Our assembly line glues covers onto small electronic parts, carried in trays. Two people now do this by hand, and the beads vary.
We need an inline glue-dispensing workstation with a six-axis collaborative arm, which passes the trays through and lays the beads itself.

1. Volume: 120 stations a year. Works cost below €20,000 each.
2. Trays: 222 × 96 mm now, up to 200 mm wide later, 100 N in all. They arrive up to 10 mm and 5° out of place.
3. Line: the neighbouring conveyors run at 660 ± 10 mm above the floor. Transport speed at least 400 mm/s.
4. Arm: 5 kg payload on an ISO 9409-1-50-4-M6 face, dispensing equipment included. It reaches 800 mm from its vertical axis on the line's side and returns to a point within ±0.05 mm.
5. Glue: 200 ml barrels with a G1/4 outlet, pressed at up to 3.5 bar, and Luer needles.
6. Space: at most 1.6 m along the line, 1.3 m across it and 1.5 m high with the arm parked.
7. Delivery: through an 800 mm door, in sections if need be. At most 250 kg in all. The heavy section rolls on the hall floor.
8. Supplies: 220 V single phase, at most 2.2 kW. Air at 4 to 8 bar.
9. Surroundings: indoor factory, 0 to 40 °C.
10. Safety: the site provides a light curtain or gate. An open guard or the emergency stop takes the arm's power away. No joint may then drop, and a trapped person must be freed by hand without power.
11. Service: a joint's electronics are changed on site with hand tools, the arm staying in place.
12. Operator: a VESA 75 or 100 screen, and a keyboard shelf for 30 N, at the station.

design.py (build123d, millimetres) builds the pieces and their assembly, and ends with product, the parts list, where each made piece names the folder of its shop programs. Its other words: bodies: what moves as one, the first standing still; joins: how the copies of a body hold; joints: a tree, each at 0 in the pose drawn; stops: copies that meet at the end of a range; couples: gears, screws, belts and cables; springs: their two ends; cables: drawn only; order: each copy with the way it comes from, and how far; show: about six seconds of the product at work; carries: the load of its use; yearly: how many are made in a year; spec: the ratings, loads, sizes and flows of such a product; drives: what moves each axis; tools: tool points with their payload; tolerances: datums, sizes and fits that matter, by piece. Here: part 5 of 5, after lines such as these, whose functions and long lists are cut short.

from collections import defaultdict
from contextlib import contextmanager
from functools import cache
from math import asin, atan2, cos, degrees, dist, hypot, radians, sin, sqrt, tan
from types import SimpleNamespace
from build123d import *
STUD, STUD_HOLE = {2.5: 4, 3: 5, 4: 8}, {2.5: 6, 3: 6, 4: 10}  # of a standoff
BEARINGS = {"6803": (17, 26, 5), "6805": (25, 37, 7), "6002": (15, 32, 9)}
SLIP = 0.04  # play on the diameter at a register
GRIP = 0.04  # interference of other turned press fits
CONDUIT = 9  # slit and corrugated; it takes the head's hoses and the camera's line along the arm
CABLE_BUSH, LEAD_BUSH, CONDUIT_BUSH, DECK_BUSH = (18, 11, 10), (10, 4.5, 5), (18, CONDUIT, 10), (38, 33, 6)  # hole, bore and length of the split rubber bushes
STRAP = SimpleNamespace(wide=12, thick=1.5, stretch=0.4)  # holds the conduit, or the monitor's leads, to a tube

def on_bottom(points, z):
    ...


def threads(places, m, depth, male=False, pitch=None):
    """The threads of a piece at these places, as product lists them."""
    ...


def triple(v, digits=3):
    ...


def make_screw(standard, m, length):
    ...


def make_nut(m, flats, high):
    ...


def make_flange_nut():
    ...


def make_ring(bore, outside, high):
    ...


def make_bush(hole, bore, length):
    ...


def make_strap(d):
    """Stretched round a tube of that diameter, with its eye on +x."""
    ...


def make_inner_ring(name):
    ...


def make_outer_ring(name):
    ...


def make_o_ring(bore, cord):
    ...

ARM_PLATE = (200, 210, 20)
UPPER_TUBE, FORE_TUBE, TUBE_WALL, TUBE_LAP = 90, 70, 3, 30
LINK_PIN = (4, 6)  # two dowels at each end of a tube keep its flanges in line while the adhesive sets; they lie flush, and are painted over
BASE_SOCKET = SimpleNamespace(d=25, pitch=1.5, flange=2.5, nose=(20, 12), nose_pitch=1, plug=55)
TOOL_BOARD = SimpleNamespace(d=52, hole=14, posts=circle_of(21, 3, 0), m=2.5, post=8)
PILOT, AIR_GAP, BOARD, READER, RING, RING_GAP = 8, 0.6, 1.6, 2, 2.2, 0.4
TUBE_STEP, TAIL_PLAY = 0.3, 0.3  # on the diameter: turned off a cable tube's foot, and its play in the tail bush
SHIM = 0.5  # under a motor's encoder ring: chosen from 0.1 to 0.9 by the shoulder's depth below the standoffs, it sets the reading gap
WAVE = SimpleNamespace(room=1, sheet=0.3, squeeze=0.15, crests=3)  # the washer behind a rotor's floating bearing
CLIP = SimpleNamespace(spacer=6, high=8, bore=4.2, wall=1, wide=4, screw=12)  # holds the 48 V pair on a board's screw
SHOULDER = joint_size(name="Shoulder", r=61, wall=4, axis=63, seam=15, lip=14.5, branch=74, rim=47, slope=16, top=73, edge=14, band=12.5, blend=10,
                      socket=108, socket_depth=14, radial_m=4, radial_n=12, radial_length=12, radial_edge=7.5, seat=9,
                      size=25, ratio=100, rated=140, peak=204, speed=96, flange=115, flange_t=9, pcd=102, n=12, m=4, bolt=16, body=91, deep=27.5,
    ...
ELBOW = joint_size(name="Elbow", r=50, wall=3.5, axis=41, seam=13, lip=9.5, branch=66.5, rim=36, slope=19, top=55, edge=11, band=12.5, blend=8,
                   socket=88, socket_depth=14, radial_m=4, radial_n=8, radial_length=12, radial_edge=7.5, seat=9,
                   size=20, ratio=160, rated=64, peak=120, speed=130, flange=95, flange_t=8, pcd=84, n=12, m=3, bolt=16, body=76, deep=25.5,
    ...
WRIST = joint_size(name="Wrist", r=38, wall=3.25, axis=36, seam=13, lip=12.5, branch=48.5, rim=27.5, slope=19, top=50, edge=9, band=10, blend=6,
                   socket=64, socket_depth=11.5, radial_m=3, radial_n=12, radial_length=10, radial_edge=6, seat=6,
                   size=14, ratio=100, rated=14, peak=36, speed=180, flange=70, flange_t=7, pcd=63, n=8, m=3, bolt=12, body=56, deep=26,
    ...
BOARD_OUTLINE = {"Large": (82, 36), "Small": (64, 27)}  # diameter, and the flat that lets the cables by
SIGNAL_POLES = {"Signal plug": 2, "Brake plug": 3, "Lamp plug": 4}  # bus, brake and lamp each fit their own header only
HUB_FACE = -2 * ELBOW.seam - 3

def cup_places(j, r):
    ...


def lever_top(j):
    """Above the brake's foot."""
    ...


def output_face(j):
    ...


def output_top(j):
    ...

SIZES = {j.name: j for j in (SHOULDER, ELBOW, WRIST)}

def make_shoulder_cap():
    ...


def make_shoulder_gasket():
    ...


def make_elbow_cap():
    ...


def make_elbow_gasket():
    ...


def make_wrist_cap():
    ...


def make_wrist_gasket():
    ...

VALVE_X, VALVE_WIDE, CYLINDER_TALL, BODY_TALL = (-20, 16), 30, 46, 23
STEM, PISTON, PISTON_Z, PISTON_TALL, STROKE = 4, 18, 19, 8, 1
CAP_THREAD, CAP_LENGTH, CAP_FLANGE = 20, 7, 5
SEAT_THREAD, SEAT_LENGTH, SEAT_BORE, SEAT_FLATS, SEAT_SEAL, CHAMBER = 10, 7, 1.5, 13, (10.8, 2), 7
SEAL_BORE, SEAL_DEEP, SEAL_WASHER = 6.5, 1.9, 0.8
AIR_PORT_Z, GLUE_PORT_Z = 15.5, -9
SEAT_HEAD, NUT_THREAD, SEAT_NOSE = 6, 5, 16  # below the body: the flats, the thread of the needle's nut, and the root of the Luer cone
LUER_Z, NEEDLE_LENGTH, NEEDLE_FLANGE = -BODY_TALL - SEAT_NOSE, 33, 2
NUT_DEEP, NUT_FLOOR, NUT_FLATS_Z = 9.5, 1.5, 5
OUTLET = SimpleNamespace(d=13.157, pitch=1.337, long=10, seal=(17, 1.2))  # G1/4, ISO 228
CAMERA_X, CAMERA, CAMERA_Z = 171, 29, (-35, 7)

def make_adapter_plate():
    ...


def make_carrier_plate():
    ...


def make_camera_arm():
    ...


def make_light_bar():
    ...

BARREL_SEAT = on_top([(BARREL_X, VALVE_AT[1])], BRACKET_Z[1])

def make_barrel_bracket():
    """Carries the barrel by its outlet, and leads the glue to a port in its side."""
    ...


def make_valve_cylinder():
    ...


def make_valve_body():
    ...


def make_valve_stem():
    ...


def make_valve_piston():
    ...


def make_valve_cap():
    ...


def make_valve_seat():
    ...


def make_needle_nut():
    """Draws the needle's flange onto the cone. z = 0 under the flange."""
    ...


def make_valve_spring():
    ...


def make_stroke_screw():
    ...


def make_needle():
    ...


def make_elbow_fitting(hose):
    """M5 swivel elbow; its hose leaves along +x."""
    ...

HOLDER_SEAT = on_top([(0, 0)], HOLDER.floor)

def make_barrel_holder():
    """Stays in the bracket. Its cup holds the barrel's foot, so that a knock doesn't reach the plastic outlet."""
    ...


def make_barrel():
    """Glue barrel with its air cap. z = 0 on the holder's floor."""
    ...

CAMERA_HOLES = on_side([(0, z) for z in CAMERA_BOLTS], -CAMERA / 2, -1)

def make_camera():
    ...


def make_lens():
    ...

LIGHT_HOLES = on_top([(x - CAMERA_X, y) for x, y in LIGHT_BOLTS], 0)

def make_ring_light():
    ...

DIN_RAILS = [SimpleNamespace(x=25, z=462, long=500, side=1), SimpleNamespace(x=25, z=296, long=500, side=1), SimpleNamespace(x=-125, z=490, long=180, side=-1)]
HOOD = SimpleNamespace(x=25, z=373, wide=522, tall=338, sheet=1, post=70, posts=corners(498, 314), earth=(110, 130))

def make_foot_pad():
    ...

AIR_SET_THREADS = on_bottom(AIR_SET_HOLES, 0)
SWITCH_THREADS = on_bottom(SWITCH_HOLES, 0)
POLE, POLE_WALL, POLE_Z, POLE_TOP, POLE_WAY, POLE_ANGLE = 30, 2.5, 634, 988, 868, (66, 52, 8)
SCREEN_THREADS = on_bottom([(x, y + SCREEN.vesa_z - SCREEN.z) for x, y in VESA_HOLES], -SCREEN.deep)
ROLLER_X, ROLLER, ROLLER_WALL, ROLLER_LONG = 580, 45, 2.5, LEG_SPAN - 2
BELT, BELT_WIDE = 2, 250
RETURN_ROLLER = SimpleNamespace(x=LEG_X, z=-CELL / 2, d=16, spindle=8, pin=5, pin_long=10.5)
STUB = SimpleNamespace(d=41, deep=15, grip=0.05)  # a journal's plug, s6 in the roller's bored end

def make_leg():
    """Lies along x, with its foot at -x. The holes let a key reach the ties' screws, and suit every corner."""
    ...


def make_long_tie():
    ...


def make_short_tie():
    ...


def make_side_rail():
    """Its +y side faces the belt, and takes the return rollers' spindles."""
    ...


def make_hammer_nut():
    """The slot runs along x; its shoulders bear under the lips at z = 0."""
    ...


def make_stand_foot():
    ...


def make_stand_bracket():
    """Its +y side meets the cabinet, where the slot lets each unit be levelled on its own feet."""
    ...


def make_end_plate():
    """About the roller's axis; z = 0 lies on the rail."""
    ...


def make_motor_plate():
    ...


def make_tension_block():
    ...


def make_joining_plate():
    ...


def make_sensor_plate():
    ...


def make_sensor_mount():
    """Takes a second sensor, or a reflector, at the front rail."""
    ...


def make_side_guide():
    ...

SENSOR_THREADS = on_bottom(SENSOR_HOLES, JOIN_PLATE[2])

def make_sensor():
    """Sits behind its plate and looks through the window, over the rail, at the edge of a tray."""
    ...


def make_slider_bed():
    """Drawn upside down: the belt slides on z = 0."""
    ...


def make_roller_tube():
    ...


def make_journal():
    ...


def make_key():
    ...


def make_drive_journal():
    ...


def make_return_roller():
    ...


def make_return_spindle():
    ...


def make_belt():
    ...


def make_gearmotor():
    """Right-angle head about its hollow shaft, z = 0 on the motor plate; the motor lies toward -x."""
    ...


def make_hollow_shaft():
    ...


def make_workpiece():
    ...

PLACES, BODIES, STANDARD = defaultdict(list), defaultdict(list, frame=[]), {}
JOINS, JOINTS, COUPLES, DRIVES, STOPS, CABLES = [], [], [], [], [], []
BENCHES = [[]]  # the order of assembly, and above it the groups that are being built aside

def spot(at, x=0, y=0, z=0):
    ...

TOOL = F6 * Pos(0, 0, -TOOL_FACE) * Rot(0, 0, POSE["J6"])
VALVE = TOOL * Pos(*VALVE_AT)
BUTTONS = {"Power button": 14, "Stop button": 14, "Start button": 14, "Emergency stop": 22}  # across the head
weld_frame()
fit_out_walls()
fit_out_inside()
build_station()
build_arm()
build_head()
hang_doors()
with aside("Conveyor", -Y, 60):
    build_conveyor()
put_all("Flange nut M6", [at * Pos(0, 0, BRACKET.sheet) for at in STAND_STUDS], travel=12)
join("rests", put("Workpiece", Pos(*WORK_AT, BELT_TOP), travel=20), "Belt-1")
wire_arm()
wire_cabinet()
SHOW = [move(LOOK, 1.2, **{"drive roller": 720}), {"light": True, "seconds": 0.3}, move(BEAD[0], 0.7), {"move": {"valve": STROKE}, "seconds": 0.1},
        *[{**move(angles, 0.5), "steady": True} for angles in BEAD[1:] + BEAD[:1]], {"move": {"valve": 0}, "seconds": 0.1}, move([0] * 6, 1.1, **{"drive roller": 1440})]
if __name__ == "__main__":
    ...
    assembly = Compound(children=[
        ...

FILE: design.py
        *[at * make_strap(UPPER_TUBE) for at in PLACES["Strap 90"]],  # Strap 90
        *[at * make_strap(FORE_TUBE) for at in PLACES["Strap 70"]],  # Strap 70
        *[at * make_shoulder_gasket() for at in PLACES["Shoulder gasket"]],  # Shoulder gasket
        *[at * make_shoulder_cap() for at in PLACES["Shoulder cap"]],  # Shoulder cap
        *[at * make_elbow_gasket() for at in PLACES["Elbow gasket"]],  # Elbow gasket
        *[at * make_elbow_cap() for at in PLACES["Elbow cap"]],  # Elbow cap
        *[at * make_wrist_gasket() for at in PLACES["Wrist gasket"]],  # Wrist gasket
        *[at * make_wrist_cap() for at in PLACES["Wrist cap"]],  # Wrist cap
        *[at * make_adapter_plate() for at in PLACES["Adapter plate"]],  # Adapter plate
        *[at * make_carrier_plate() for at in PLACES["Carrier plate"]],  # Carrier plate
        *[at * make_bush(*CONDUIT_BUSH) for at in PLACES["Conduit bush"]],  # Conduit bush
        *[at * make_valve_cylinder() for at in PLACES["Valve cylinder"]],  # Valve cylinder
        *[at * make_valve_stem() for at in PLACES["Valve stem"]],  # Valve stem
        *[at * make_valve_piston() for at in PLACES["Valve piston"]],  # Valve piston
        *[at * make_o_ring(15, 1.5) for at in PLACES["Piston seal"]],  # Piston seal
        *[at * make_o_ring(4, 1.5) for at in PLACES["Stem seal"]],  # Stem seal
        *[at * make_valve_body() for at in PLACES["Valve body"]],  # Valve body
        *[at * make_ring(4.3, 9, SEAL_WASHER) for at in PLACES["Seal washer"]],  # Seal washer
        *[at * make_valve_seat() for at in PLACES["Valve seat"]],  # Valve seat
        *[at * make_o_ring(8, 1.5) for at in PLACES["Seat seal"]],  # Seat seal
        *[at * make_valve_spring() for at in PLACES["Valve spring"]],  # Valve spring
        *[at * make_valve_cap() for at in PLACES["Valve cap"]],  # Valve cap
        *[at * make_nut(6, 10, 3) for at in PLACES["Lock nut M6"]],  # Lock nut M6
        *[at * make_stroke_screw() for at in PLACES["Stroke screw"]],  # Stroke screw
        *[at * make_elbow_fitting(3) for at in PLACES["Air fitting"]],  # Air fitting
        *[at * make_elbow_fitting(4) for at in PLACES["Glue fitting"]],  # Glue fitting
        *[at * make_barrel_bracket() for at in PLACES["Barrel bracket"]],  # Barrel bracket
        *[at * make_camera_arm() for at in PLACES["Camera arm"]],  # Camera arm
        *[at * make_camera() for at in PLACES["Camera"]],  # Camera
        *[at * make_lens() for at in PLACES["Lens"]],  # Lens
        *[at * make_ring_light() for at in PLACES["Ring light"]],  # Ring light
        *[at * make_light_bar() for at in PLACES["Light bar"]],  # Light bar
        *[at * make_o_ring(13, 1.5) for at in PLACES["Barrel seal"]],  # Barrel seal
        *[at * make_barrel_holder() for at in PLACES["Barrel holder"]],  # Barrel holder
        *[at * make_barrel() for at in PLACES["Glue barrel"]],  # Glue barrel
        *[at * make_needle() for at in PLACES["Needle"]],  # Needle
        *[at * make_needle_nut() for at in PLACES["Needle nut"]],  # Needle nut
        *[at * make_leg() for at in PLACES["Leg"]],  # Leg
        *[at * make_stand_foot() for at in PLACES["Stand foot"]],  # Stand foot
        *[at * make_foot_pad() for at in PLACES["Stand foot pad"]],  # Stand foot pad
        *[at * make_short_tie() for at in PLACES["Short tie"]],  # Short tie
        *[at * make_long_tie() for at in PLACES["Long tie"]],  # Long tie
        *[at * make_hammer_nut() for at in PLACES["Hammer nut"]],  # Hammer nut
        *[at * make_stand_bracket() for at in PLACES["Stand bracket"]],  # Stand bracket
        *[at * make_flange_nut() for at in PLACES["Flange nut M6"]],  # Flange nut M6
        *[at * make_slider_bed() for at in PLACES["Slider bed"]],  # Slider bed
        *[at * make_side_rail() for at in PLACES["Side rail"]],  # Side rail

        *[at * make_return_spindle() for at in PLACES["Return spindle"]],  # Return spindle
        *[at * make_return_roller() for at in PLACES["Return roller"]],  # Return roller
        *[at * make_roller_tube() for at in PLACES["Roller tube"]],  # Roller tube
        *[at * make_journal() for at in PLACES["Journal"]],  # Journal
        *[at * make_drive_journal() for at in PLACES["Drive journal"]],  # Drive journal
        *[at * make_belt() for at in PLACES["Belt"]],  # Belt
        *[at * make_joining_plate() for at in PLACES["Joining plate"]],  # Joining plate
        *[at * make_sensor_mount() for at in PLACES["Sensor mount"]],  # Sensor mount
        *[at * make_side_guide() for at in PLACES["Side guide"]],  # Side guide
        *[at * make_end_plate() for at in PLACES["End plate"]],  # End plate
        *[at * make_outer_ring("6002") for at in PLACES["Bearing 6002 outer ring"]],  # Bearing 6002 outer ring
        *[at * make_inner_ring("6002") for at in PLACES["Bearing 6002 inner ring"]],  # Bearing 6002 inner ring
        *[at * make_tension_block() for at in PLACES["Tension block"]],  # Tension block
        *[at * make_motor_plate() for at in PLACES["Motor plate"]],  # Motor plate
        *[at * make_sensor_plate() for at in PLACES["Sensor plate"]],  # Sensor plate
        *[at * make_sensor() for at in PLACES["Part sensor"]],  # Part sensor
        *[at * make_key() for at in PLACES["Key"]],  # Key
        *[at * make_gearmotor() for at in PLACES["Gearmotor"]],  # Gearmotor
        *[at * make_hollow_shaft() for at in PLACES["Gearmotor shaft"]],  # Gearmotor shaft
        *[at * make_workpiece() for at in PLACES["Workpiece"]],  # Workpiece
        *[at * make_screw("ISO4762", 6, 10) for at in PLACES["Cap screw M6x10"]],  # Cap screw M6x10
        *[at * make_screw("ISO7380", 5, 10) for at in PLACES["Button screw M5x10"]],  # Button screw M5x10
        *[at * make_screw("ISO7380", 4, 6) for at in PLACES["Button screw M4x6"]],  # Button screw M4x6
        *[at * make_screw("ISO7380", 5, 8) for at in PLACES["Button screw M5x8"]],  # Button screw M5x8
        *[at * make_screw("ISO7380", 4, 8) for at in PLACES["Button screw M4x8"]],  # Button screw M4x8
        *[at * make_screw("ISO7380", 4, 30) for at in PLACES["Button screw M4x30"]],  # Button screw M4x30
        *[at * make_screw("ISO7380", 4, 10) for at in PLACES["Button screw M4x10"]],  # Button screw M4x10
        *[at * make_screw("ISO10642", 5, 12) for at in PLACES["Countersunk screw M5x12"]],  # Countersunk screw M5x12
        *[at * make_screw("ISO10642", 5, 12) for at in PLACES["Countersunk screw M5x12, thread lock"]],  # Countersunk screw M5x12, thread lock
        *[at * make_screw("ISO10642", 5, 10) for at in PLACES["Countersunk screw M5x10"]],  # Countersunk screw M5x10
        *[at * make_screw("ISO4762", 5, 16) for at in PLACES["Cap screw M5x16"]],  # Cap screw M5x16
        *[at * make_screw("ISO7380", 6, 16) for at in PLACES["Button screw M6x16"]],  # Button screw M6x16
        *[at * make_screw("ISO4026", 6, 6) for at in PLACES["Set screw M6x6, thread lock"]],  # Set screw M6x6, thread lock
        *[at * make_screw("ISO4026", 6, 20) for at in PLACES["Set screw M6x20"]],  # Set screw M6x20
        *[at * make_screw("ISO4762", 8, 25) for at in PLACES["Cap screw M8x25, thread lock"]],  # Cap screw M8x25, thread lock
        *[at * make_screw("ISO10642", 3, 10) for at in PLACES["Countersunk screw M3x10"]],  # Countersunk screw M3x10
        *[at * make_screw("ISO10642", 4, 12) for at in PLACES["Countersunk screw M4x12"]],  # Countersunk screw M4x12
        *[at * make_screw("ISO4762", 8, 30) for at in PLACES["Cap screw M8x30, thread lock"]],  # Cap screw M8x30, thread lock
        *[at * make_screw("ISO4026", 3, 6) for at in PLACES["Set screw M3x6, thread lock"]],  # Set screw M3x6, thread lock
        *[at * make_screw("ISO10642", 3, 8) for at in PLACES["Countersunk screw M3x8, thread lock"]],  # Countersunk screw M3x8, thread lock
        *[at * make_screw("ISO4762", 3, 25) for at in PLACES["Cap screw M3x25, thread lock"]],  # Cap screw M3x25, thread lock
        *[at * make_screw("ISO4762", 4, 16) for at in PLACES["Cap screw M4x16, thread lock"]],  # Cap screw M4x16, thread lock
        *[at * make_screw("ISO4762", 3, 6) for at in PLACES["Cap screw M3x6, thread lock"]],  # Cap screw M3x6, thread lock
        *[at * make_screw("ISO4762", 4, 16) for at in PLACES["Cap screw M4x16 12.9, thread lock"]],  # Cap screw M4x16 12.9, thread lock
        *[at * make_screw("ISO4026", 3, 4) for at in PLACES["Set screw M3x4, thread lock"]],  # Set screw M3x4, thread lock
        *[at * make_screw("ISO4762", 4, 12) for at in PLACES["Cap screw M4x12, thread lock"]],  # Cap screw M4x12, thread lock
        *[at * make_screw("ISO4762", 8, 20) for at in PLACES["Cap screw M8x20, thread lock"]],  # Cap screw M8x20, thread lock
        *[at * make_screw("ISO10642", 4, 12) for at in PLACES["Countersunk screw M4x12, thread lock"]],  # Countersunk screw M4x12, thread lock
        *[at * make_screw("ISO4762", 3, 16) for at in PLACES["Cap screw M3x16, thread lock"]],  # Cap screw M3x16, thread lock
        *[at * make_screw("ISO4762", 3, 12) for at in PLACES["Cap screw M3x12, thread lock"]],  # Cap screw M3x12, thread lock
        *[at * make_screw("ISO10642", 3, 10) for at in PLACES["Countersunk screw M3x10, thread lock"]],  # Countersunk screw M3x10, thread lock
        *[at * make_screw("ISO4026", 3, 3) for at in PLACES["Set screw M3x3, thread lock"]],  # Set screw M3x3, thread lock
        *[at * make_screw("ISO4762", 2.5, 12) for at in PLACES["Cap screw M2.5x12, thread lock"]],  # Cap screw M2.5x12, thread lock
        *[at * make_screw("ISO4762", 2.5, 6) for at in PLACES["Cap screw M2.5x6, thread lock"]],  # Cap screw M2.5x6, thread lock
        *[at * make_screw("ISO4762", 3, 10) for at in PLACES["Cap screw M3x10 12.9, thread lock"]],  # Cap screw M3x10 12.9, thread lock
        *[at * make_screw("ISO4762", 5, 20) for at in PLACES["Cap screw M5x20, thread lock"]],  # Cap screw M5x20, thread lock
        *[at * make_screw("ISO4762", 4, 45) for at in PLACES["Cap screw M4x45, thread lock"]],  # Cap screw M4x45, thread lock
        *[at * make_screw("ISO10642", 4, 20) for at in PLACES["Countersunk screw M4x20, thread lock"]],  # Countersunk screw M4x20, thread lock
        *[at * make_screw("ISO4762", 4, 20) for at in PLACES["Cap screw M4x20, thread lock"]],  # Cap screw M4x20, thread lock
        *[at * make_screw("ISO10642", 6, 20) for at in PLACES["Countersunk screw M6x20, thread lock"]],  # Countersunk screw M6x20, thread lock
        *[at * make_screw("ISO7380", 5, 16) for at in PLACES["Button screw M5x16"]],  # Button screw M5x16
        *[at * make_screw("ISO7380", 5, 6) for at in PLACES["Button screw M5x6"]],  # Button screw M5x6
        *[at * make_screw("ISO4026", 6, 25) for at in PLACES["Set screw M6x25, thread lock"]],  # Set screw M6x25, thread lock
        *[at * make_screw("ISO4762", 3, 10) for at in PLACES["Cap screw M3x10"]],  # Cap screw M3x10
        *[at * make_screw("ISO4762", 6, 80) for at in PLACES["Cap screw M6x80, thread lock"]],  # Cap screw M6x80, thread lock
    ])


# ---------------------------------------------------------------- what each piece is
WHITE, PALE, BLUE, BRIGHT = "#e9e9ea paint", "#d4d5d6 paint", "#1468d8 paint", "aluminium"
ALUMINIUM, HARD_ALUMINIUM, EXTRUDED, STEEL, SHEET_STEEL = "aluminium 6061-T6", "aluminium 7075-T6", "aluminium 6063-T6", "mild steel S235", "steel DC01"


def sized(*kinds, of=SIZES):
    return [f"{size} {kind}" for kind in kinds for size in of]


MADE = [("aluminium A356", WHITE, sized("housing")),
        ("PA12", BLUE, sized("cap")),
        ("silicone", "#e0e0e0 plastic", sized("band")),
        ("foam", "#e0e0e0 plastic", sized("gasket", of=("Shoulder", "Wrist"))),
        ("foam", "#19e6f2 plastic", ["Elbow gasket"]),
        ("acetal (POM)", "#f2f2f0 plastic", sized("tail bush", of=BOARD_OUTLINE)),
        ("steel C45", "blackened steel", sized("rotor shaft")),
        ("acrylic", "#19e6f2 plastic", ["Lamp ring"]),
        ("PTFE", "#c8c8c8 plastic", sized("seam ring", of=("Shoulder", "Wrist"))),
        (HARD_ALUMINIUM, BRIGHT, sized("output flange", of=("Shoulder", "Wrist")) + ["Elbow hub"]),
        (ALUMINIUM, BRIGHT, sized("motor cup") + sized("encoder hub", of=BOARD_OUTLINE) + ["Tool flange", "Arm plate", "Adapter plate", "Carrier plate", "Camera arm", "Light bar", "Barrel bracket", "Barrel holder",
                                                                                           "Valve piston", "Valve cap", "End plate", "Motor plate", "Tension block", "Side guide"]),
        (ALUMINIUM, WHITE, ["Base foot", "Shoulder tube flange", "Upper elbow flange", "Fore elbow flange", "Wrist tube flange"]),
        (EXTRUDED, WHITE, ["Upper arm tube", "Forearm tube"]),
        (ALUMINIUM, BLUE, ["Valve cylinder", "Valve body"]),
        ("stainless steel 303", "stainless steel", ["Valve stem", "Valve seat", "Needle nut"]),
        ("spring steel", "bright steel", ["Valve spring"]),
        ("FR4", "#1d6b3a plastic", ["Large drive board", "Small drive board", "Tool board"]),
        (STEEL, PALE, ["Post", "Foot plug", "Weld bush", "Sill", "Lintel", "Arm beam", "Side sill", "Left rail", "Right rail", "VESA plate"]),
        (STEEL, "#58595b paint", ["Deck"]),
        (SHEET_STEEL, "#1c1c1e paint", ["Window well"]),
        (SHEET_STEEL, PALE, ["Left panel", "Right panel", "Air recess", "Switch recess", "Left door", "Right door", "Button box", "Box bracket"]),
        ("galvanised steel DX51D", "zinc steel", ["Floor pan", "Electrical panel", "Mains hood"]),
        (ALUMINIUM, PALE, ["Pole bracket", "Pole foot", "Pole", "Upper collar", "Lower collar", "Monitor arm", "Tray arm", "Monitor head", "Tray post"]),
        ("aluminium 5052-H32", PALE, ["Tray"]),
        ("aluminium 5052-H32", BRIGHT, ["Joining plate", "Sensor plate", "Sensor mount"]),
        (EXTRUDED, BRIGHT, ["Leg", "Long tie", "Short tie", "Side rail"]),
        ("stainless steel 304", "stainless steel", sized("cable tube") + ["Slider bed"]),
        (STEEL, "zinc steel", ["Roller tube", "Journal", "Drive journal", "Stand bracket", "Panel stay"])]
PIECES = {name: {"folder": name.lower().replace(" ", "_"), "material": material, "finish": finish} for material, finish, names in MADE for name in names}
PIECES["Valve cap"]["threads"] = threads([Pos(0, 0, -2)], CAP_THREAD, CAP_LENGTH - 2, True, 1)
PIECES["Valve cylinder"]["threads"] = threads([Pos(0, 0, CYLINDER_TALL)], CAP_THREAD, CAP_LENGTH + 1.5, pitch=1)
PIECES["Valve seat"]["threads"] = threads([Pos(0, 0, SEAT_LENGTH)], SEAT_THREAD, SEAT_LENGTH - 2, True, 1) + threads([Pos(0, 0, -SEAT_HEAD - 2)], SEAT_THREAD, NUT_THREAD, True, 1)
PIECES["Needle nut"]["threads"] = threads([Pos(0, 0, NUT_DEEP)], SEAT_THREAD, NUT_DEEP - 2, pitch=1)
PIECES["Valve body"]["threads"] = threads(on_bottom([(0, 0)], SEAT_SEAL[1] - BODY_TALL), SEAT_THREAD, SEAT_LENGTH + 1.5 - SEAT_SEAL[1], pitch=1)
for name, seat in (("Barrel bracket", BARREL_SEAT), ("Barrel holder", HOLDER_SEAT)):
    PIECES[name]["threads"] = threads([seat[0] * Pos(0, 0, -OUTLET.seal[1])], OUTLET.d, OUTLET.long + 2 - OUTLET.seal[1], pitch=OUTLET.pitch)
PIECES["Barrel holder"]["threads"] += threads([Pos(0, 0, -2.5)], OUTLET.d, OUTLET.long - 2.5, True, OUTLET.pitch)


def buy(name, sold_as, material, finish, grams, tapped=None, **words):
    PIECES[name] = {"bought": sold_as, "material": material, "finish": finish, "grams": grams, **({"threads": tapped} if tapped else {}), **words}


def stud(m, top, length, pitch=None):
    return threads([Pos(0, 0, top)], m, length, True, pitch)


for j in SIZES.values():
    reducer = f"strain wave reducer, high-torque hollow-shaft unit with cross roller bearing and seals, size {j.size}, ratio {j.ratio}, {j.rated} N m average, {j.peak} N m peak"
    motor = f"frameless torque motor {j.stator} x {j.stack}, 48 V, {j.torque} N m at {j.rpm} rpm"
    brake = f"spring-applied brake {j.brake} x {j.brake_t}, 48 V, {j.brake_nm} N m, with hand release lever to {lever_top(j):.0f} above its foot"
    buy(f"{j.name} reducer housing", reducer, "steel", "bright steel", j.unit_grams[0], threads(cup_places(j, j.stator / 2), 3, 6.5))
    buy(f"{j.name} reducer output", reducer, "steel", "bright steel", j.unit_grams[1], threads(on_bottom(j.output_bolts, -j.out), j.out_m, 2 * j.out_m))
    buy(f"{j.name} wave generator", reducer, "steel", "bright steel", j.unit_grams[2])
    for part, material, finish, grams in zip(("stator", "windings", "rotor"), ("steel", "copper", "steel"), ("dark grey paint", "copper", "bright steel"), j.motor_grams):
        buy(f"{j.name} {part}", motor if part != "rotor" else motor + ", rotor", material, finish, grams)
    buy(f"{j.name} brake", brake, "steel", "blackened steel", j.brake_grams[0])
    buy(f"{j.name} brake disc", brake, "steel", "bright steel", j.brake_grams[1])
    buy(f"{j.board} encoder ring", f"magnetic encoder ring {j.encoder} x {j.ring_bore} x {RING}, absolute, on a steel back that screens it", "steel", "blackened steel", round(0.0047 * RING * (j.encoder ** 2 - j.ring_bore ** 2)))
for m, length in [(j.small_m, j.post) for j in SIZES.values()] + [(TOOL_BOARD.m, TOOL_BOARD.post), (4, HOOD.post)]:
    buy(f"Standoff M{m}x{length}", f"male-female hexagon standoff M{m}x{length} + {STUD[m]}, brass", "brass", "brass", round(0.024 * m * m * length, 1), stud(m, 0, STUD[m]) + threads([Pos(0, 0, length)], m, STUD_HOLE[m]))
for name in BEARINGS:
    STANDARD.update({f"Bearing {name} {ring} ring": {"bought": f"BEARING {name}"} for ring in ("outer", "inner")})
STANDARD.update({name: {"bought": sold_as} for name, sold_as in {
    "Nut M4": "ISO4032 M4", "Nut M5": "ISO4032 M5", "Clinch nut M4": "CLINCH M4", "Lock nut M6": "ISO4035 M6", "Button nut": "ISO4035 M16x1", "Seal washer": "ISO7089 M4",
    "Piston seal": "ORING 15x1.5", "Stem seal": "ORING 4x1.5", "Seat seal": "ORING 8x1.5", "Barrel seal": "ORING 13x1.5"}.items()})
STANDARD["Link dowel"] = {"bought": f"ISO2338 {LINK_PIN[0]}x{LINK_PIN[1]}", "finish": WHITE}

BLACK, GREY = "#1c1c1e plastic", "#b9bbbd plastic"
buy("Encoder read head", "magnetic encoder read head, absolute, SPI, 3.3 V, surface mount", "PBT-GF30", BLACK, 0.3)
buy("Power plug", "keyed power connector XT30, right-angle header with its plug, 2 poles, 15 A, 30 A peak, for 1.5 mm2", "PA6", "#e8c020 plastic", 2.2)
buy("Large motor plug", "keyed motor connector MR30, right-angle header with its plug, 3 poles, 15 A, 30 A peak", "PA6", "#e8c020 plastic", 2.8)
buy("Small motor plug", "keyed motor connector Nano-Fit, right-angle header with its plug, 3 poles, 8 A", "PA6", BLACK, 1.2)
for name, poles in SIGNAL_POLES.items():
    buy(name, f"latching connector JST GH, upright header with its plug, {poles} poles, 50 V 1 A", "PA6", "#ececec plastic", round(0.1 * poles, 1))
CONTACTS, (nose, deep) = "keyed, 2 contacts 48 V 25 A, 2 for signals", BASE_SOCKET.nose
buy("Base socket", f"hybrid panel socket M25x1.5, {CONTACTS}", "brass", "chrome", 55,
    stud(BASE_SOCKET.d, 0, ARM_PLATE[2], BASE_SOCKET.pitch) + threads(on_bottom([(0, 0)], -ARM_PLATE[2]), nose, deep, pitch=BASE_SOCKET.nose_pitch))
buy("Base plug", f"hybrid cable plug with locking sleeve M20x1, {CONTACTS}", "brass", "chrome", 110, stud(nose, deep - 1, deep - 1, BASE_SOCKET.nose_pitch))
buy("LED strip", "flexible LED strip, cyan, 12 V 1 W, 4 wide", "PET", "#19e6f2 plastic", 3)
buy("Tool socket", "M8 panel socket, 4 pins, 30 V 2 A", "brass", "blackened steel", 6, stud(8, 0, 5, 0.5))
buy("Stroke screw", "knurled thumb screw M6x30", "stainless steel 303", "stainless steel", 13, stud(6, 0, 30))
buy("Needle", "dispensing needle, Luer hub with flange, 18 gauge", "PP", "stainless steel", 0.6)
buy("Air fitting", "push-in swivel elbow M5 with sealing washer, hose 3, 10 bar", "brass", "chrome", 5, stud(5, 0, 4))
buy("Glue fitting", "push-in swivel elbow M5 with sealing washer, hose 4, 10 bar", "stainless steel 303", "stainless steel", 5, stud(5, 0, 4))
buy("Glue barrel", "dispensing barrel 200 ml with air cap, outlet G1/4, 7 bar", "PP", "clear", 65, stud(OUTLET.d, 0, OUTLET.long, OUTLET.pitch))
buy("Camera", "machine vision camera 29 x 29, C-mount, GMSL2 with power over its coaxial line, 12 V 3 W", "aluminium", "#2b2b2d paint", 70, threads(CAMERA_HOLES, 3, 5) + threads(on_bottom([(0, 0)], CAMERA_Z[0] - 7), 25.4, 5, pitch=0.794))
buy("Lens", "C-mount lens 16 mm", "aluminium", "aluminium", 55, stud(25.4, 4, 4, 0.794))
buy("Ring light", "LED ring light 118 mm, 24 V 6 W", "aluminium", "aluminium", 190, threads(LIGHT_HOLES, 4, 8.5))
buy("Castor", "swivel castor, plate 60 x 60, wheel 50", "steel", "#2b2b2d paint", 230)
for name, m, top, length, grams in (("Cabinet foot", 16, 130, 96, 320), ("Stand foot", 12, 110, 74, 180)):
    sold_as = f"levelling foot M{m}x{length}, base 66, with bonded rubber pad"
    buy(name, sold_as, "steel", "#1c1c1e paint", grams, stud(m, top, length))
    buy(f"{name} pad", sold_as, "rubber NBR", "black rubber", 12)
buy("Stand stud", "weld stud M6 x 12, ISO 13918 PT, steel 4.8, copper plated", STEEL, "copper", 2.3, stud(6, 12, 10))
buy("Flange nut M6", "serrated flange nut M6, class 8, zinc plated, DIN 6923", "steel", "zinc steel", 3.8, threads([Pos(0, 0, 6)], 6, 6))
buy("Air set", "filter, regulator and mist separator with gauge, G1/4, 10 bar", "aluminium", "#a9abad paint", 750, threads(AIR_SET_THREADS, 5, 10))
buy("Main switch", "rotary main switch with shrouded terminals, 2 poles, 250 V 20 A", "PA6", "#c0281e plastic", 110, threads(SWITCH_THREADS, 4, 7))
buy("Grommet", "rubber grommet for hole 20, bore 12, flange 24, panel 1.5", "rubber", "black rubber", 2)
buy("Panel grommet", "rubber grommet for hole 40, bore 32, flange 44, panel 2", "rubber", "black rubber", 4.5)
for name, (hole, bore, length), grams in (("Cable bush", CABLE_BUSH, 2), ("Lead bush", LEAD_BUSH, 0.4), ("Conduit bush", CONDUIT_BUSH, 2.3), ("Deck bush", DECK_BUSH, 2)):
    buy(name, f"split rubber cable bush for a {hole} mm hole, bore {bore}, {length} long", "rubber", "black rubber", grams)
buy("Cable gland", "cable gland M16x1.5", "PA6", GREY, 8, stud(16, 0, 8, 1.5))
buy("Conduit gland", f"split gland M16x1.5 for corrugated conduit {CONDUIT}", "PA6", BLACK, 8, stud(16, 0, 8, 1.5))
buy("Guard socket", "panel socket M12, 12 poles, 24 V 1.5 A, with mounting thread M16x1.5", "brass", "chrome", 22, stud(16, 0, 9, 1.5))
for d in (POLE, FORE_TUBE, UPPER_TUBE):
    buy(f"Strap {d}", f"elastic cable strap for tube {d}, {STRAP.wide} wide, with a slit eye {CONDUIT}", "TPU", "#e9e9ea plastic", round(0.07 * (d + 12), 1))
for j in (ELBOW, WRIST):
    buy(f"Wire clip M{j.small_m}", f"P-clip {CLIP.bore} on a {CLIP.spacer} mm spacer, for screw M{j.small_m}", "PA6-GF30", BLACK, 0.3)
    buy(f"{j.board} ring shim", f"shim ring {j.ring_bore + 0.2:g} x {j.journal + 2} x {SHIM}, from a set of 0.1 to 0.9", "steel DC01", "bright steel", 0.5)
    buy(f"Wave washer {j.bearing}", f"wave spring washer for bearing {j.bearing}, {WAVE.sheet} thick, 2 free, 25 N at {WAVE.room}", "spring steel", "blackened steel", round(0.00047 * BEARINGS[j.bearing][1] ** 2, 2), flexible=True)
for name, material, grams in (("Return roller", "stainless steel 304", 110), ("Return spindle", "steel", 105)):
    buy(name, f"conveyor roller {RETURN_ROLLER.d} x {ROLLER_LONG} on sealed ball bearings, spindle ends {RETURN_ROLLER.pin}", material, "stainless steel", grams)
buy("Gland nut", "lock nut for cable gland M16x1.5, 22 across flats", "PA6", GREY, 1.5, threads([Pos(0, 0, 5)], 16, 5, pitch=1.5))
buy("Flush handle", "snap-in flush handle 54 x 92", "ABS", "#dcdddf plastic", 25)
for part, grams in (("frame", 55), ("door", 45)):
    buy(f"Hinge {part} leaf", "cabinet hinge 64 x 68, zinc", "zinc", "#9a9c9f paint", grams)
buy("Door catch", "double magnetic catch, 40 N", "ABS", GREY, 35)
for name, colour, kind in zip(BUTTONS, ("#1c1c1e", "#b0201a", "#1468d8", "#b0201a"), ("push button", "push button", "push button", "latching emergency stop button, two break contacts,")):
    buy(name, f"{kind} 16 mm, 24 V 3 A, {name.split()[0].lower()}", "PA6", colour + " plastic", 18, stud(16, 0, 14, 1))
for rail in DIN_RAILS:
    buy(f"DIN rail {rail.long}", f"top-hat rail EN 60715, 35 x 7.5, {rail.long} long", "steel", "zinc steel", round(0.33 * rail.long))
for name, sold_as, grams in (("Inlet terminals", "covered terminals for live, neutral and earth, 24 A", 50), ("Breaker", "circuit breaker with RCD, 2 poles, 230 V 16 A", 220), ("Mains filter", "mains filter 250 V 16 A", 380),
                             ("Arm breaker", "DC circuit breaker 60 V 13 A, curve C", 120), ("Arm contactor", "safety contactor with mirror contacts, 48 V DC 25 A, coil 24 V", 480),
                             ("Belt contactor", "safety contactor with mirror contact, 230 V 9 A, coil 24 V", 480), ("Safety relay", "two-channel safety relay 24 V, six outputs, feedback and monitored reset", 320),
                             ("Guard relay", "two-channel safety relay 24 V for a light curtain, scanner or gate switch, with a loop for outside emergency stops", 180),
                             ("Circuit protector", "electronic circuit protector 24 V, four channels: 6 A, 2 A, 1 A and 1 A", 130),
                             ("Terminal row", "row of 18 terminals with earth, 24 A", 200), ("Dump resistor", "cased wire-wound resistor 4.7 ohms 100 W", 350),
                             ("Arm supply", "power supply 230 V to 48 V 20 A, 960 W, 30 A for 4 s", 1900), ("Control supply", "power supply 230 V to 24 V 10 A, 240 W", 1000),
                             ("Belt inverter", "inverter 230 V 200 W with safe torque off", 700), ("Barrel regulator", "electro-pneumatic regulator 24 V, 0 to 4 bar, with relief valve 5 bar", 300),
                             *[(f"{use} solenoid", "3/2 solenoid valve 24 V 2 W, venting at rest by a piped exhaust, 8 bar", 130) for use in ("Needle", "Barrel")]):
    buy(name, sold_as + ", for top-hat rail", "PC-ABS V0", GREY, grams)
buy("Fan", "fan 80 x 25, 24 V 2 W", "PBT-GF30", BLACK, 80)
buy("Earth stud", "weld stud M4 x 8, ISO 13918 PT, steel 4.8, copper plated", STEEL, "copper", 0.7, stud(4, 8, 6.5))
buy("Earth lug", "ring terminal M4, 2.5 mm2", "copper", "zinc steel", 1)
buy("Motion controller", "motion controller with CAN, I/O and braking resistor, 24 V 25 W", "steel", "#3a3c40 paint", 5200)
buy("Vision computer", "fanless industrial computer with GMSL2 input, 24 V 45 W", "aluminium", "#3a3c40 paint", 2800)
buy("Pole plug", f"ribbed tube plug for tube {POLE}, wall 1 to 3", "HDPE", "#d4d5d6 plastic", 6)
buy("Monitor", "15 inch monitor, VESA 75, 24 V 15 W", "ABS", "#2a2a2c plastic", 1700, threads(SCREEN_THREADS, 4, 9))
buy("Monitor screen", "15 inch monitor, VESA 75, 24 V 15 W", "glass", "#4a4a4c plastic", 250)
buy("Keyboard", "compact wireless keyboard", "ABS", BLACK, 380)
buy("Mouse", "wireless mouse", "ABS", BLACK, 80)
buy("Hammer nut", "hammer nut for profile 20, slot 6, M5, steel", "mild steel", "zinc steel", 1, threads([Pos(0, 0, 1.3)], 5, 4.4))
buy("Key", "parallel key DIN6885 A 5 x 5 x 25, steel C45", "steel C45", "bright steel", 4.7)
buy("Belt", f"conveyor belt {BELT_WIDE} x {BELT}, antistatic, spliced", "rubber NBR", "#23651f plastic", 1450)
buy("Gearmotor", "right-angle hollow-shaft gear motor 230 V 90 W, ratio 7.5", "aluminium", "#2b2b2d paint", 4300)
buy("Gearmotor shaft", "right-angle hollow-shaft gear motor 230 V 90 W, ratio 7.5", "steel", "blackened steel", 320)
buy("Part sensor", "laser photoelectric sensor with background suppression, 24 V, PNP, spot 1 mm", "PBT-GF30", GREY, 20, threads(SENSOR_THREADS, 3, 7))
buy("Workpiece", "tray of parts to be glued", "ABS", "#a9adb2 plastic", 45, prop=True)

TOLERANCES = {}


def hold(piece, d, z, size, **more):
    """The band of a fit that lies on a piece's axis."""
    TOLERANCES.setdefault(piece, {"general": "ISO 2768-mK", "features": []})["features"].append({"at": [0, 0, round(z, 2)], "d": round(d, 3), "size": size, **more})


for j, carriers in ((SHOULDER, ("Base foot", "Shoulder output flange")), (ELBOW, ("Elbow hub",)), (WRIST, ("Wrist output flange",))):
    neck, middle = j.tube - TUBE_STEP, (output_face(j) + output_top(j)) / 2
    hold(f"{j.name} cable tube", neck + GRIP, middle, "js7")
    for carrier in carriers:
        hold(carrier, neck, middle, "H7")
    hold(f"{j.name} rotor shaft", j.ring_bore + GRIP, j.shaft_end - RING / 2, "js7")
    hold(f"{j.name} housing", j.body + SLIP, j.seat / 2, "H7")
hold("Elbow hub", ELBOW.body, HUB_FACE + 1.5, "h7")
hold("Roller tube", STUB.d, STUB.deep / 2, "H7")
hold("Roller tube", STUB.d, ROLLER_LONG - STUB.deep / 2, "H7")
for piece in ("Journal", "Drive journal"):
    hold(piece, STUB.d + STUB.grip, -STUB.deep / 2, "js6")

product = {
    "name": "Inline six-axis dispensing cell",
    "yearly": 120,
    "pieces": {**PIECES, **STANDARD},
    "bodies": dict(BODIES),
    "joins": JOINS,
    "joints": JOINTS,
    "stops": STOPS,
    "couples": COUPLES,
    "springs": [{"copy": "Valve spring-1", "from": ["stem", triple(spot(VALVE, z=PISTON_Z + PISTON_TALL))], "to": ["tool", triple(spot(VALVE, z=CYLINDER_TALL - CAP_LENGTH))]}],
    "drives": DRIVES,
    "tools": [{"on": "Tool flange-1", "at": triple(TOOL.position), "payload_kg": 5}],
    # Rails
    #   230 V 10 A: cord, inlet terminals, main switch, breaker, filter, terminal row; from there both supplies and the belt contactor.
    #   Earth: the cord's core ends on the inlet's earth terminal; from there to a screw of its own on the panel and to the terminal row; on to hood, frame, deck and belt motor; from the frame to each door.
    #   48 V 13 A, 30 A for 4 s: arm supply, arm breaker, both arm contactors in series, controller, base connector, then from board to board by XT30 plugs (15 A, 30 A peak).
    #     The breaker holds to 14.7 A and must trip at 18.9, under the supply's 20. The controller keeps the sum of the axes within that; J4's inlet carries 9.6 A with all three wrist motors at their rating, and 22 A at their peaks.
    #     Each board makes 12 V for its gates and its brake's driver, which drops out under 36 V, and 3.3 V.
    #   24 V 10 A: control supply to the circuit protector; from there 6 A to controller, computer, monitor and regulator (0.75 mm2), 2 A to the safety relay with its contactors and solenoids (0.5 mm2),
    #     1 A to the guard relay and its socket, and 1 A to the fan (0.25 mm2). The tool board makes its own 24 V 0.5 A from 48 V.
    # Loads and inputs
    #   J1 to J6: motor (9.4, 6.4 and 2.9 A at rated torque and 14, 12 and 7 A at peak, by size) on its board's bridge by three leads; brake on its board's switch by a pair; both encoders on the board's SPI;
    #     the CAN line to the controller, which also keeps the count of whole turns.
    #   Elbow lamp: J3's board, by the thin pair in the cable tube. Ring light and tool socket: the tool board. Camera: the computer, by its own line in the conduit.
    #   Belt motor: belt contactor, inverter, gland 1. Part sensor: controller, gland 2. Both solenoids, barrel regulator and inverter: controller outputs. Stop and start buttons: controller inputs.
    #   Emergency stop: each of its two contacts has its own pair to the safety relay, and each channel drops one arm contactor. Either cuts the 48 V, and its break contact empties the arm's rail into
    #     the dump resistor, so that gates and brakes lose their drive within 10 ms and without a processor. The relay also drops the belt contactor, the inverter's torque and both solenoids,
    #     and tells the controller. The brakes and the needle valve close by their springs.
    #   Reset: the power button's own pair ends on the safety relay's monitored reset, which needs all mirror contacts closed. That only gives the 48 V back; the start button then begins a cycle.
    #   Protective stop: the site's light curtain, scanner or gate, and any further emergency stop, plug into the guard socket under the floor. The guard relay's two contacts lie in the safety relay's
    #     two channels, so the arm has no power while the guard is open or unplugged.
    #   Without power a joint is freed by its brake's hand lever, behind the film on its cap, or pushed through its brake.
    # Air, 4 to 8 bar: inlet, air set; then needle solenoid and a hose in the conduit to the valve's cylinder; and regulator, barrel solenoid and a hose to the barrel, which is under pressure only while a program runs.
    "cables": CABLES,
    "tolerances": TOLERANCES,
    "order": BENCHES[0],
    "show": SHOW,
    "carries": [{"on": ["Tray-1"], "newtons": 30}, {"on": ["Belt-1"], "newtons": 100}],
    "spec": {"grams": 200000, "volts": 220, "watts": 2200,
             "mates": [["Tool flange-1", "PCD 50"], ["VESA plate-1", "VESA 75"], ["VESA plate-1", "VESA 100"]],
             "loads": [{"in": "Valve cylinder-1", "bar": 8}, {"in": "Valve body-1", "bar": 4}],
             "flows": [{"of": "glue", "bar": 4, "in": triple(spot(VALVE, y=VALVE_WIDE / 2 - 2, z=GLUE_PORT_Z)), "out": triple(spot(VALVE, z=LUER_Z - 3)), "open": {"valve": STROKE}, "shut": {"valve": 0}, "bore": 0.5}]},
}
